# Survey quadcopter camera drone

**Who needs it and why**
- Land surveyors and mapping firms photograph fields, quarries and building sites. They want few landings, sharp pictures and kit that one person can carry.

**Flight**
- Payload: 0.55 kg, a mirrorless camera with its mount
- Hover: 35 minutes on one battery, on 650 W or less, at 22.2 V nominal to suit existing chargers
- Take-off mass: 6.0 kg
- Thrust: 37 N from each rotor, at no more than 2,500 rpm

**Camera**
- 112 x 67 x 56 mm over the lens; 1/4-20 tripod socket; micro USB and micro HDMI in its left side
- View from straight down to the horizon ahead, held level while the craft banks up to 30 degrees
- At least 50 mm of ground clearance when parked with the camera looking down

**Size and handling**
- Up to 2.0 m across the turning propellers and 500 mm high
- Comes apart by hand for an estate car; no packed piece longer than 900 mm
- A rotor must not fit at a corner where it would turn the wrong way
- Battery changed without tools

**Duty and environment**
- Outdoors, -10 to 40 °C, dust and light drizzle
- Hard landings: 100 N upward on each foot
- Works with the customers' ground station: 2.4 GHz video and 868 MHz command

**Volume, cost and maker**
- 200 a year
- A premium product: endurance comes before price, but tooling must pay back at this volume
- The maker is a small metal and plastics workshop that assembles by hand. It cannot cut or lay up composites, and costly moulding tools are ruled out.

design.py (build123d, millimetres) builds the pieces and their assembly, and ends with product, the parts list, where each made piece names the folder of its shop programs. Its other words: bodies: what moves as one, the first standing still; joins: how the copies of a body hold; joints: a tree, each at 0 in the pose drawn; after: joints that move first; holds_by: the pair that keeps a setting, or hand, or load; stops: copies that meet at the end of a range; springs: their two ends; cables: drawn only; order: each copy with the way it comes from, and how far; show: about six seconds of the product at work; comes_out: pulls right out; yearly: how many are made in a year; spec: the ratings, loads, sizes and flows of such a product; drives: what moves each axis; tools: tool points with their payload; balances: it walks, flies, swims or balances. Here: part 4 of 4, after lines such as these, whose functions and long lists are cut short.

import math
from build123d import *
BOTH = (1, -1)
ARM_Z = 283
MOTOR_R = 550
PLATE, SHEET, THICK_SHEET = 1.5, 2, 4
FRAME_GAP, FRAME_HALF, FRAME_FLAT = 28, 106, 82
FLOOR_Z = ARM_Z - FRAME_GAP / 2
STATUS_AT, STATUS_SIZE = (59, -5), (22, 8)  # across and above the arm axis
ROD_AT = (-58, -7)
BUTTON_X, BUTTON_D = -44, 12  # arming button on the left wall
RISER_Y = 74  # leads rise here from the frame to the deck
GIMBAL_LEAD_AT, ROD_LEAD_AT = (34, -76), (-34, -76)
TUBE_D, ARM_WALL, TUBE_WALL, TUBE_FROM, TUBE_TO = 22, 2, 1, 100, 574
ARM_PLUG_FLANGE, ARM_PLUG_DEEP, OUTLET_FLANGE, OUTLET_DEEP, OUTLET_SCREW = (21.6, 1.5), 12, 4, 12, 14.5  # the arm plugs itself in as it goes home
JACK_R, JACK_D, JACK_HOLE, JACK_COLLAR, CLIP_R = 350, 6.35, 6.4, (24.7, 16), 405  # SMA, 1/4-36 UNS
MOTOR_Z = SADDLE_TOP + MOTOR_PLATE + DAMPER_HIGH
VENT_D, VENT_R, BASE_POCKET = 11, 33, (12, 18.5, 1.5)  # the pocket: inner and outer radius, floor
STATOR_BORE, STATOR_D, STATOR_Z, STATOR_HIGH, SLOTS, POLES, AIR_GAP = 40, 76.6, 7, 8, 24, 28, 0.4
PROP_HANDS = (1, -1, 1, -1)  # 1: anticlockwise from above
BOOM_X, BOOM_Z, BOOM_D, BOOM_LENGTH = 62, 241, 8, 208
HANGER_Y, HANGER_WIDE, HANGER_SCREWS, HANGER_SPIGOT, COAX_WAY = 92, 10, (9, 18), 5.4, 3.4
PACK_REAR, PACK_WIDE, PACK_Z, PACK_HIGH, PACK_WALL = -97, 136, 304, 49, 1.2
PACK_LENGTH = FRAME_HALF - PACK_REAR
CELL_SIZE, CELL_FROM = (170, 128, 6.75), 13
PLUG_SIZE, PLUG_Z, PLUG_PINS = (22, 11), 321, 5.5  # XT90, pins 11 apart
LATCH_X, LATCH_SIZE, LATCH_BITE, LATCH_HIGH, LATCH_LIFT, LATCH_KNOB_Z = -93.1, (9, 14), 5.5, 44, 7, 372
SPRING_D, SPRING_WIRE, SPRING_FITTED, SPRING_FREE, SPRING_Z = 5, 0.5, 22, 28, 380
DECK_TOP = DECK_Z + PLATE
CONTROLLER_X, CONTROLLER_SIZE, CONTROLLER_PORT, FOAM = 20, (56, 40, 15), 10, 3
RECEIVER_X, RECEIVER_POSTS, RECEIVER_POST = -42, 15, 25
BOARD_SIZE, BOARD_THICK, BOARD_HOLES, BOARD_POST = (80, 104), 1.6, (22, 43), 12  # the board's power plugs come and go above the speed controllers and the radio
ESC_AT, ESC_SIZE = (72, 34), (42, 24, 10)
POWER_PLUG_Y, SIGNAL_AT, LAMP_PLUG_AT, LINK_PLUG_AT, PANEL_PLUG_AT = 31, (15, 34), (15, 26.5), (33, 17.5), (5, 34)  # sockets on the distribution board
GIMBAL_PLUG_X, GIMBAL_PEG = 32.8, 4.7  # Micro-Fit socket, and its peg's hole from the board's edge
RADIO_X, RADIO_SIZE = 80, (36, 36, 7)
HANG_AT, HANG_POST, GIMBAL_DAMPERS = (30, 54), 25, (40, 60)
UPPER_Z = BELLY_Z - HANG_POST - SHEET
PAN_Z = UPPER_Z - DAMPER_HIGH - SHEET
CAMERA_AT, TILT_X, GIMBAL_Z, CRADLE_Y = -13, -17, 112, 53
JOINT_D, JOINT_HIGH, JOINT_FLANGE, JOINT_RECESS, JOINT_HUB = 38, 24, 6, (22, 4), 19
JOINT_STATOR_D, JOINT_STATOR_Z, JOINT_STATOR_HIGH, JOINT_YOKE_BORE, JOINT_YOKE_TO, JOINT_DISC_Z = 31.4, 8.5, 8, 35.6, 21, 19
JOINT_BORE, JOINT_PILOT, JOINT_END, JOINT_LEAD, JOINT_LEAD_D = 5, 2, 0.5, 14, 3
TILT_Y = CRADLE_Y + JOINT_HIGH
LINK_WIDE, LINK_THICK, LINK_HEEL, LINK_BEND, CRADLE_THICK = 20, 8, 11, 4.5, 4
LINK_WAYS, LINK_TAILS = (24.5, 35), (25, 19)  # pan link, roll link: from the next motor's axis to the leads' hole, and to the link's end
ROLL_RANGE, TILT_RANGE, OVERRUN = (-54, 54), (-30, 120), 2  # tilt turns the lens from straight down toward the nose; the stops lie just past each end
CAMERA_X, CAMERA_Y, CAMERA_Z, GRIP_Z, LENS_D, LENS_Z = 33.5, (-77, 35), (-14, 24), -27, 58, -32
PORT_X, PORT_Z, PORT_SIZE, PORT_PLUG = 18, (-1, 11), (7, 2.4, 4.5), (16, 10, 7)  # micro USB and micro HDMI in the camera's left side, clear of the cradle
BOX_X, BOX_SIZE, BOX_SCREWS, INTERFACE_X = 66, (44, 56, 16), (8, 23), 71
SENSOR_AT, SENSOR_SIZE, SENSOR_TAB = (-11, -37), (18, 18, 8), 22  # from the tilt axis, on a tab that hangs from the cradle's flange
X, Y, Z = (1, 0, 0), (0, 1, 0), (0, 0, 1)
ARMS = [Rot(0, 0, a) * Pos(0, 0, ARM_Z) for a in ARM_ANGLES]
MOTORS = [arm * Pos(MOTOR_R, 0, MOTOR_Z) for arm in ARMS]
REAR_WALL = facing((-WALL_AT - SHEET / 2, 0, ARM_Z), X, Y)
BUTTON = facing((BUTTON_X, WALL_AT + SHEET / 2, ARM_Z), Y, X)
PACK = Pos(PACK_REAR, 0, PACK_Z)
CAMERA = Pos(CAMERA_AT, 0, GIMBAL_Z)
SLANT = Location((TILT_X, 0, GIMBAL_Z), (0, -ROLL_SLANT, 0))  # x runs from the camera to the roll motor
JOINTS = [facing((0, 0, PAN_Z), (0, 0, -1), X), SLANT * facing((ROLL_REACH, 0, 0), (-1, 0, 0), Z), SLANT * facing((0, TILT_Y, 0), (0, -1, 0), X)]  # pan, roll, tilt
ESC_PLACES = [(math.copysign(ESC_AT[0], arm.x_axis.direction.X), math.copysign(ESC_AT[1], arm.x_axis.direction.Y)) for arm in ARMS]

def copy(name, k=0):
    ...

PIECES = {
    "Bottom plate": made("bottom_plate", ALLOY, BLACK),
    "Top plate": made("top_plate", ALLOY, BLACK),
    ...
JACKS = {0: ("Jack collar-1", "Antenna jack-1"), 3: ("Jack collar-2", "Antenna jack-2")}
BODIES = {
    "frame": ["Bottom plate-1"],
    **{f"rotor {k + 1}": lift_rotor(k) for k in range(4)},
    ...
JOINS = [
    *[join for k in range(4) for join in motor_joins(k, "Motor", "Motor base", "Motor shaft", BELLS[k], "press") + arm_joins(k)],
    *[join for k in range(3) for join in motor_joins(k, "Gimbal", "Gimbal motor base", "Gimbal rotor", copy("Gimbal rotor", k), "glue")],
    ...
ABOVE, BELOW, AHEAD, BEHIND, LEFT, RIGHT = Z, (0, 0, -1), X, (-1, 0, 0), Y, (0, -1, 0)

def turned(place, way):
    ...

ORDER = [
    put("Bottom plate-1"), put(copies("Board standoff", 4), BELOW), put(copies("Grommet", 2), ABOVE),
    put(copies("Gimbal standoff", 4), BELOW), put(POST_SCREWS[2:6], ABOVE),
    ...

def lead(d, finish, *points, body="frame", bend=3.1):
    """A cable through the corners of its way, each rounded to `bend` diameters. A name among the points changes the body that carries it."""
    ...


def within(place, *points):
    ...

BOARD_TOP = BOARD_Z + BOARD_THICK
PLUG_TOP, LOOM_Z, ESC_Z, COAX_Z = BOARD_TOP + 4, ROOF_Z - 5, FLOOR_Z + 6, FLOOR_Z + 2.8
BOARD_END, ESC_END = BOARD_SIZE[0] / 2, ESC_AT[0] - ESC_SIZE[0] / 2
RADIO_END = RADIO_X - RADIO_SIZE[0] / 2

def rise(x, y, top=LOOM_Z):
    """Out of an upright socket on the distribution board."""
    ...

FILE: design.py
def arm_leads(k):
    """The leads of one corner: in the frame as far as the arm's outlet, and in the arm from its plug on."""
    arm, (sx, sy) = ARMS[k], [math.copysign(1, v) for v in ESC_PLACES[k]]
    outlet, plug, riser, flank = TUBE_FROM - OUTLET_DEEP, TUBE_FROM + ARM_PLUG_DEEP, MOTOR_R + VENT_R, ESC_AT[1] + ESC_SIZE[1] / 2
    pads, jack_z = ESC_AT[0] + ESC_SIZE[0] / 2 - 3, COAX_Z + 2.2

    def mirrored(*points):
        return [(sx * x, sy * y, z) for x, y, z in points]

    leads = [lead(3.5, colour, *mirrored((BOARD_END, y, BOARD_TOP + 2.6), (BOARD_END + 14, y, BOARD_TOP + 2.6), (BOARD_END + 28, y, LOOM_Z - 1), (pads, y, LOOM_Z - 1), (pads, y, FLOOR_Z + ESC_SIZE[2])))
             for way, colour in ((-1, "red"), (1, "black")) for y in [POWER_PLUG_Y + 2.5 * way * sx * sy]]
    for lane in (-3.2, 0, 3.2):
        back, turn = within(arm, (outlet, -sx * sy * lane, -2), (outlet - 10 + 0.7 * lane, -sx * sy * lane, -2))
        leads.append(lead(3, "black", (turn.X + sx * (abs(turn.Y) - flank) / 2, sy * flank, ESC_Z + 1), turn, back))
        leads.append(lead(3, "black", *within(arm, (plug, lane, 2), (riser, lane, 2), (riser, lane, MOTOR_Z + STATOR_Z - 2))))
    leads.append(lead(1.6, "white", *rise(sx * SIGNAL_AT[0], sy * SIGNAL_AT[1]), *mirrored((45, 40, LOOM_Z), (45, 40, ESC_Z), (ESC_END, 40, ESC_Z))))
    leads.append(lead(1.6, "red", *rise(sx * LAMP_PLUG_AT[0], sy * LAMP_PLUG_AT[1], LOOM_Z + 2), *within(arm, (64, 0, LOOM_Z + 2 - ARM_Z), (80, 0, 3), (outlet, 0, 3))))
    leads.append(lead(1.6, "red", *within(arm, (plug, 0, -1.5), (TUBE_TO + 9.8, 0, -1.5))))
    if k in JACKS:
        leads.append(lead(1.2, "black", (-RADIO_END, sy * 8, jack_z), (30, sy * 8, jack_z), (30, sy * 30, jack_z), *within(arm, (78, 0, jack_z - ARM_Z), (84, 0, -6), (outlet, 0, -6))))
        leads.append(lead(1.2, "black", *within(arm, (plug, 0, -3.2), (JACK_R, 0, -3.2), (JACK_R, 0, -7))))
    y = 6 + 3 * sx
    leads.append(lead(1.2, "black", (RADIO_END, sy * y, COAX_Z), *mirrored((45, y, COAX_Z), (45, 84, COAX_Z), (50, 88, ESC_Z), (BOOM_X, HANGER_Y, ESC_Z), (BOOM_X, HANGER_Y, BOOM_Z),
                                                                          (BOOM_X, BOOM_LENGTH / 2 - 6, BOOM_Z))))
    return leads


def frame_leads():
    plug, link, panel, inlet, under = FRAME_HALF + 12, LINK_PLUG_AT, PANEL_PLUG_AT, BOARD_TOP + 5.3, PLUG_Z - 39
    socket_x, socket_z, receiver_z = CONTROLLER_X - CONTROLLER_PORT, DECK_TOP + FOAM + 5, DECK_TOP + RECEIVER_POST
    status, rod = within(REAR_WALL, (*STATUS_AT, SHEET + 3), (*ROD_AT, -86))
    return [
        *[lead(6, colour, (plug, y, PLUG_Z), (plug + 19.2, y, PLUG_Z), (plug + 19.2, y, under), (FRAME_HALF - 4, y, under), (RADIO_X, y, inlet), (BOARD_END, y, inlet))
          for y, colour in ((-PLUG_PINS, "red"), (PLUG_PINS, "black"))],
        *[lead(4, "black", (0, s * BOARD_SIZE[1] / 2, BOARD_TOP + 2), (0, s * RISER_Y, BOARD_TOP + 2), (0, s * RISER_Y, socket_z), (socket_x, s * 40, socket_z),
               (socket_x, s * (CONTROLLER_SIZE[1] / 2 - 0.8), socket_z)) for s in BOTH],
        *[lead(2, "black", *rise(s * link[0], link[1]), (s * 49, 15, LOOM_Z), (s * 49, 15, FLOOR_Z + 3.5), (s * RADIO_END, 15, FLOOR_Z + 3.5)) for s in BOTH],
        lead(2, "black", *rise(*panel), (-10, 52, LOOM_Z), (-30, 52, LOOM_Z), (BUTTON_X, 68, ARM_Z), *within(BUTTON, (0, 0, -22))),
        lead(1.6, "black", *rise(-panel[0], panel[1], LOOM_Z + 3.7), (-40, 38, LOOM_Z + 3.7), (-84, 38, LOOM_Z + 3.7), (-88, 51, status.Z + 4), (-90, status.Y, status.Z), status),
        lead(2.5, "black", (RECEIVER_X + 18, 0, receiver_z), (RECEIVER_X + 18, 0, socket_z), (CONTROLLER_X - CONTROLLER_SIZE[0] / 2, 0, socket_z)),
        lead(2, "black", rod + Vector(2, 0, 0), (-187, -58, 255), (-168, -60, 238), (-138, -62, 235), (-90, -68, 249), (-72, -72, 254), (*ROD_LEAD_AT, 254), (*ROD_LEAD_AT, ESC_Z + 0.5),
             (ROD_LEAD_AT[0], -14, ESC_Z + 0.5), (-RADIO_END, -14, ESC_Z - 2)),
    ]


def battery_leads():
    """Copper straps join the cells in series and carry the poles; the plus goes through the protection board, which senses every tab."""
    tab, board, socket = CELL_FROM + CELL_SIZE[0] + 2, PACK_LENGTH - PACK_WALL - 5, PACK_LENGTH - 13
    z, plug = [PACK_WALL + (k + 0.5) * CELL_SIZE[2] for k in range(6)], PLUG_Z - PACK_Z
    ways = [(0.9, "grey", (tab + 1, y, z[k]), (tab + 5.3, y, z[k]), (tab + 5.3, y, z[k + 1]), (tab + 1, y, z[k + 1])) for k in range(5) for y in [34 * (-1) ** k]]
    ways += [(1, "red", (tab, -28, z[5]), (board, -28, z[5])),
             (0.8, "black", (tab, -39, z[0]), (tab + 5, -39, z[0]), (board - 4, -39, 28), (board, -39, 28)),
             (1, "red", (board, -18, 30), (tab + 1, -18, 30), (tab + 1, -PLUG_PINS, plug), (socket, -PLUG_PINS, plug)),
             (1, "black", (tab, -24, z[0]), (tab, -8, z[0]), (tab, PLUG_PINS, plug), (socket, PLUG_PINS, plug))]
    ways += [(0.8, "white", (tab, y, z[k]), (tab + 5, y, z[k]), (board - 4, y, 28 + 2 * k), (board, y, 28 + 2 * k)) for k in range(5) for y in [(47 - k) * (-1) ** k - (-1) ** k * 2]]
    return [lead(d, colour, *within(PACK, *points), body="battery") for d, colour, *points in ways]


def gimbal_leads():
    box, top, over = BOX_X - 14, PAN_Z - BOX_SIZE[2] + 7.5, PAN_Z + 11
    coil, reader = (JOINT_LEAD, 0, JOINT_STATOR_Z - 1.6), (JOINT_RECESS[0] / 2 - 1.5, 0, 1)  # the terminals, in a motor's own frame
    plug_y, sensor_y = CAMERA_Y[1] + PORT_PLUG[2] / 2, CRADLE_Y - CRADLE_THICK - SENSOR_SIZE[2] + 2

    def behind(joint, way, lane, row, end):
        """Out through a link's hole, over the screws' heads, and back in to the motor."""
        out = -LINK_THICK - 4.8 - row
        return within(joint, (way + row, lane, out), (*end[:2], out), end)

    def to_roll(lane, row, end):
        hole = within(JOINTS[1], (LINK_WAYS[0] + row, lane, -0.5))[0]
        return (row, lane, PAN_Z + SHEET - 8), (row, lane, hole.Z), hole, *behind(JOINTS[1], LINK_WAYS[0], lane, row, end)

    def to_tilt(lane, row, end):
        face = JOINT_HIGH + LINK_THICK + 3.2 - 0.6 * lane
        return (*to_roll(lane, row, (-row, lane, 4))[:-1], "roll link", *within(JOINTS[1], (-row, lane, face), (-row, TILT_Y - 4.5, face)),
                *within(JOINTS[2], (LINK_WAYS[1] + lane, -row, 4.5)), *behind(JOINTS[2], LINK_WAYS[1], -row, lane, end))

    def to_camera(lane, row, y, *points):
        return *to_tilt(lane, row, (-lane, -row, 4))[:-1], "camera", *within(JOINTS[2], (-lane, -row, TILT_Y - y)), *within(CAMERA, *points)

    return [
        lead(4, "black", (GIMBAL_PLUG_X, -BOARD_SIZE[1] / 2, BOARD_TOP + 4), (*GIMBAL_LEAD_AT, BOARD_TOP + 4), (*GIMBAL_LEAD_AT, UPPER_Z + 10), (box, GIMBAL_LEAD_AT[1], over), (box, -11, over), (box, -11, top)),
        lead(3, "black", (box, 10, top), (box, 10, over), (4.4, 4.4, over)),
        lead(2, "black", (INTERFACE_X - 12, 5, top + 2.5), (box, 5, top + 2.5), (box, 5, over - 2), (6, 1.8, over - 2)),
        lead(0.9, "grey", (box + 3.5, -7, top), (box + 3.5, -7, top + 3), (INTERFACE_X - 12, -7, top + 3)),
        lead(1.6, "black", (box, 0, top), (box, 0, over - 4), (coil[0], 0, over - 4), *within(JOINTS[0], coil)),
        lead(1.1, "black", (box, -5, top), (box, -5, over), (reader[0], 0, over), *within(JOINTS[0], reader)),
        *[lead(1.1, "black", *to_roll(lane, -1, end), body="pan link") for lane, end in ((-0.6, coil), (0.6, reader))],
        *[lead(1.1, "black", *to_tilt(lane, 0, end), body="pan link") for lane, end in ((-1.2, coil), (1.2, reader))],
        *[lead(1.1, "black", *to_camera(lane, 1, plug_y, (PORT_X - 13, plug_y, z), (PORT_X - PORT_PLUG[0] / 2, plug_y, z)), body="pan link") for lane, z in zip((0.6, -0.6), PORT_Z)],
        lead(0.8, "black", *to_camera(0, 0, sensor_y, (TILT_X - CAMERA_AT + SENSOR_AT[0], sensor_y, SENSOR_AT[1] + SENSOR_SIZE[1] / 2)), body="pan link"),
    ]


def gimbal_tether():
    """A slack loop of coated steel wire round both plates, in case the dampers tear."""
    x, y, high, low = -GIMBAL_DAMPERS[0], 35, UPPER_Z + SHEET + 2.5, PAN_Z - 2.5
    return lead(1, "grey", (x, y, high), (x - 8.5, y, high), (x - 8.5, y, low), (x + 7.5, y, low), (x + 7.5, y, high), (x + 0.6, y, high))

# Rails. 22.2 V, 80 A at the peak: six cells, protection board, XT90 pair, two 8 AWG leads, shunt on the distribution board; pulling the battery cuts it.
#        22.2 V behind a 5 A fuse, on Micro-Fit contacts of 5 A: the gimbal controller (3 x 18 W at the peak) and the camera interface (8 W), together 3.1 A from an empty pack.
#        12 V, 3 A: converter on the distribution board, 0.73 A used: the command radio, and behind a resettable fuse each the video radio and the four lamps.
#        5 V, 3 A: converter on the distribution board, for the status lamp, the flight controller, and through it the receiver.
# Lift motors: a 40 A speed controller each, on an XT30 and two 14 AWG leads that arch over it with slack; three phase leads go to the arm's outlet, and on from its plug;
#        its signal comes from the flight controller through the left harness and the board. No brakes, encoders or fans: the controllers read the back EMF.
# Gimbal motors and encoders: the gimbal controller. Pan's motor and encoder cables come from there; those of roll and tilt, and the inertial sensor's on the cradle,
#        start at the slip ring and run through the hollow shafts.
# Camera: the camera interface gives it 5 V and the shutter signal on its USB plug; both leads pass the slip ring.
# Arming button: an input of the flight controller, which holds the speed controllers off; the stop button is on the pilot's remote.
# Antennas: a coaxial lead each. The four T dipoles go to the video radio (2.4 GHz); the rod, the whip and the spare jack to the command radio (868 MHz).
CABLES = [*[cable for k in range(4) for cable in arm_leads(k)], *frame_leads(), *battery_leads(), *gimbal_leads(), gimbal_tether()]

GIMBAL_AXES = (("pan", "frame", "pan link", Z, (-180, 180), 0.15), ("roll", "pan link", "roll link", turned(SLANT, X), ROLL_RANGE, 0.12),
               ("tilt", "roll link", "camera", RIGHT, TILT_RANGE, 0.08))
SPIN = lambda turns: {f"rotor {k + 1}": 360 * turns for k in range(4)}

product = {
    "name": "Survey quadcopter camera drone",
    "yearly": 200,
    "pieces": PIECES,
    "bodies": BODIES,
    "joins": JOINS,
    "joints": [
        *[{"name": f"rotor {k + 1}", "type": "hinge", "on": "frame", "moves": f"rotor {k + 1}", "at": list(MOTORS[k].position), "axis": [0, 0, PROP_HANDS[k]]} for k in range(4)],
        *[{"name": name, "type": "hinge", "on": on, "moves": moves, "at": list(joint.position), "axis": axis, "range": span} for (name, on, moves, axis, span, _), joint in zip(GIMBAL_AXES, JOINTS)],
        {"name": "latch", "type": "slide", "on": "frame", "moves": "latch", "at": [LATCH_X, 0, LATCH_KNOB_Z], "axis": Z, "range": [0, LATCH_LIFT]},
        {"name": "battery", "type": "slide", "on": "frame", "moves": "battery", "at": [0, 0, PACK_Z], "axis": BEHIND, "range": [0, PACK_LENGTH], "comes_out": True,
         "after": {"latch": LATCH_LIFT}, "holds_by": ["Latch-1", "Battery case-1"]},
    ],
    "stops": [{"joint": "latch", "at": end, "between": ["Latch knob-1", "Tail-1"]} for end in (0, LATCH_LIFT)] + [{"joint": "battery", "at": 0, "between": ["Battery case-1", "Nose-1"]}],
    "springs": [{"copy": "Latch spring-1", "from": ["latch", [LATCH_X, 0, SPRING_Z]], "to": ["frame", [LATCH_X, 0, SPRING_Z + SPRING_FITTED]]}],
    "drives": [
        *[{"joint": f"rotor {k + 1}", "by": [copy("Motor stator", k), copy("Motor magnet ring", k)], "rated": 0.9, "peak": 1.5, "speed": 2500 * 6} for k in range(4)],
        *[{"joint": axis[0], "by": [copy("Gimbal stator", k), copy("Gimbal magnet ring", k)], "rated": axis[5], "peak": 0.2, "speed": 90} for k, axis in enumerate(GIMBAL_AXES)],
    ],
    "tools": [{"on": "Camera-1", "at": [CAMERA_AT, 0, GIMBAL_Z], "payload_kg": 0.55}],
    "balances": True,
    "cables": CABLES,
    "order": ORDER,
    "show": [
        {"move": {**SPIN(2), "tilt": 90}, "seconds": 1.5, "steady": True},
        {"move": {**SPIN(4), "pan": 170}, "seconds": 1.5, "steady": True},
        {"move": {**SPIN(5), "roll": 40, "tilt": 45}, "seconds": 0.75, "steady": True},
        {"move": {**SPIN(6), "roll": -40, "tilt": -25}, "seconds": 0.75, "steady": True},
        {"move": {**SPIN(8), "pan": 0, "roll": 0, "tilt": 0}, "seconds": 1.5, "steady": True},
    ],
    "spec": {"grams": 6000, "volts": 22.2, "watts": 650, "run_hours": 0.58, "use": "outdoor", "rpm": 2500,
             "loads": [{"on": "Motor base-1", "newtons": 37, "way": Z}, {"on": "Skid foot-1", "newtons": 100, "way": Z}]},  # full thrust; a landing at 6 g
}
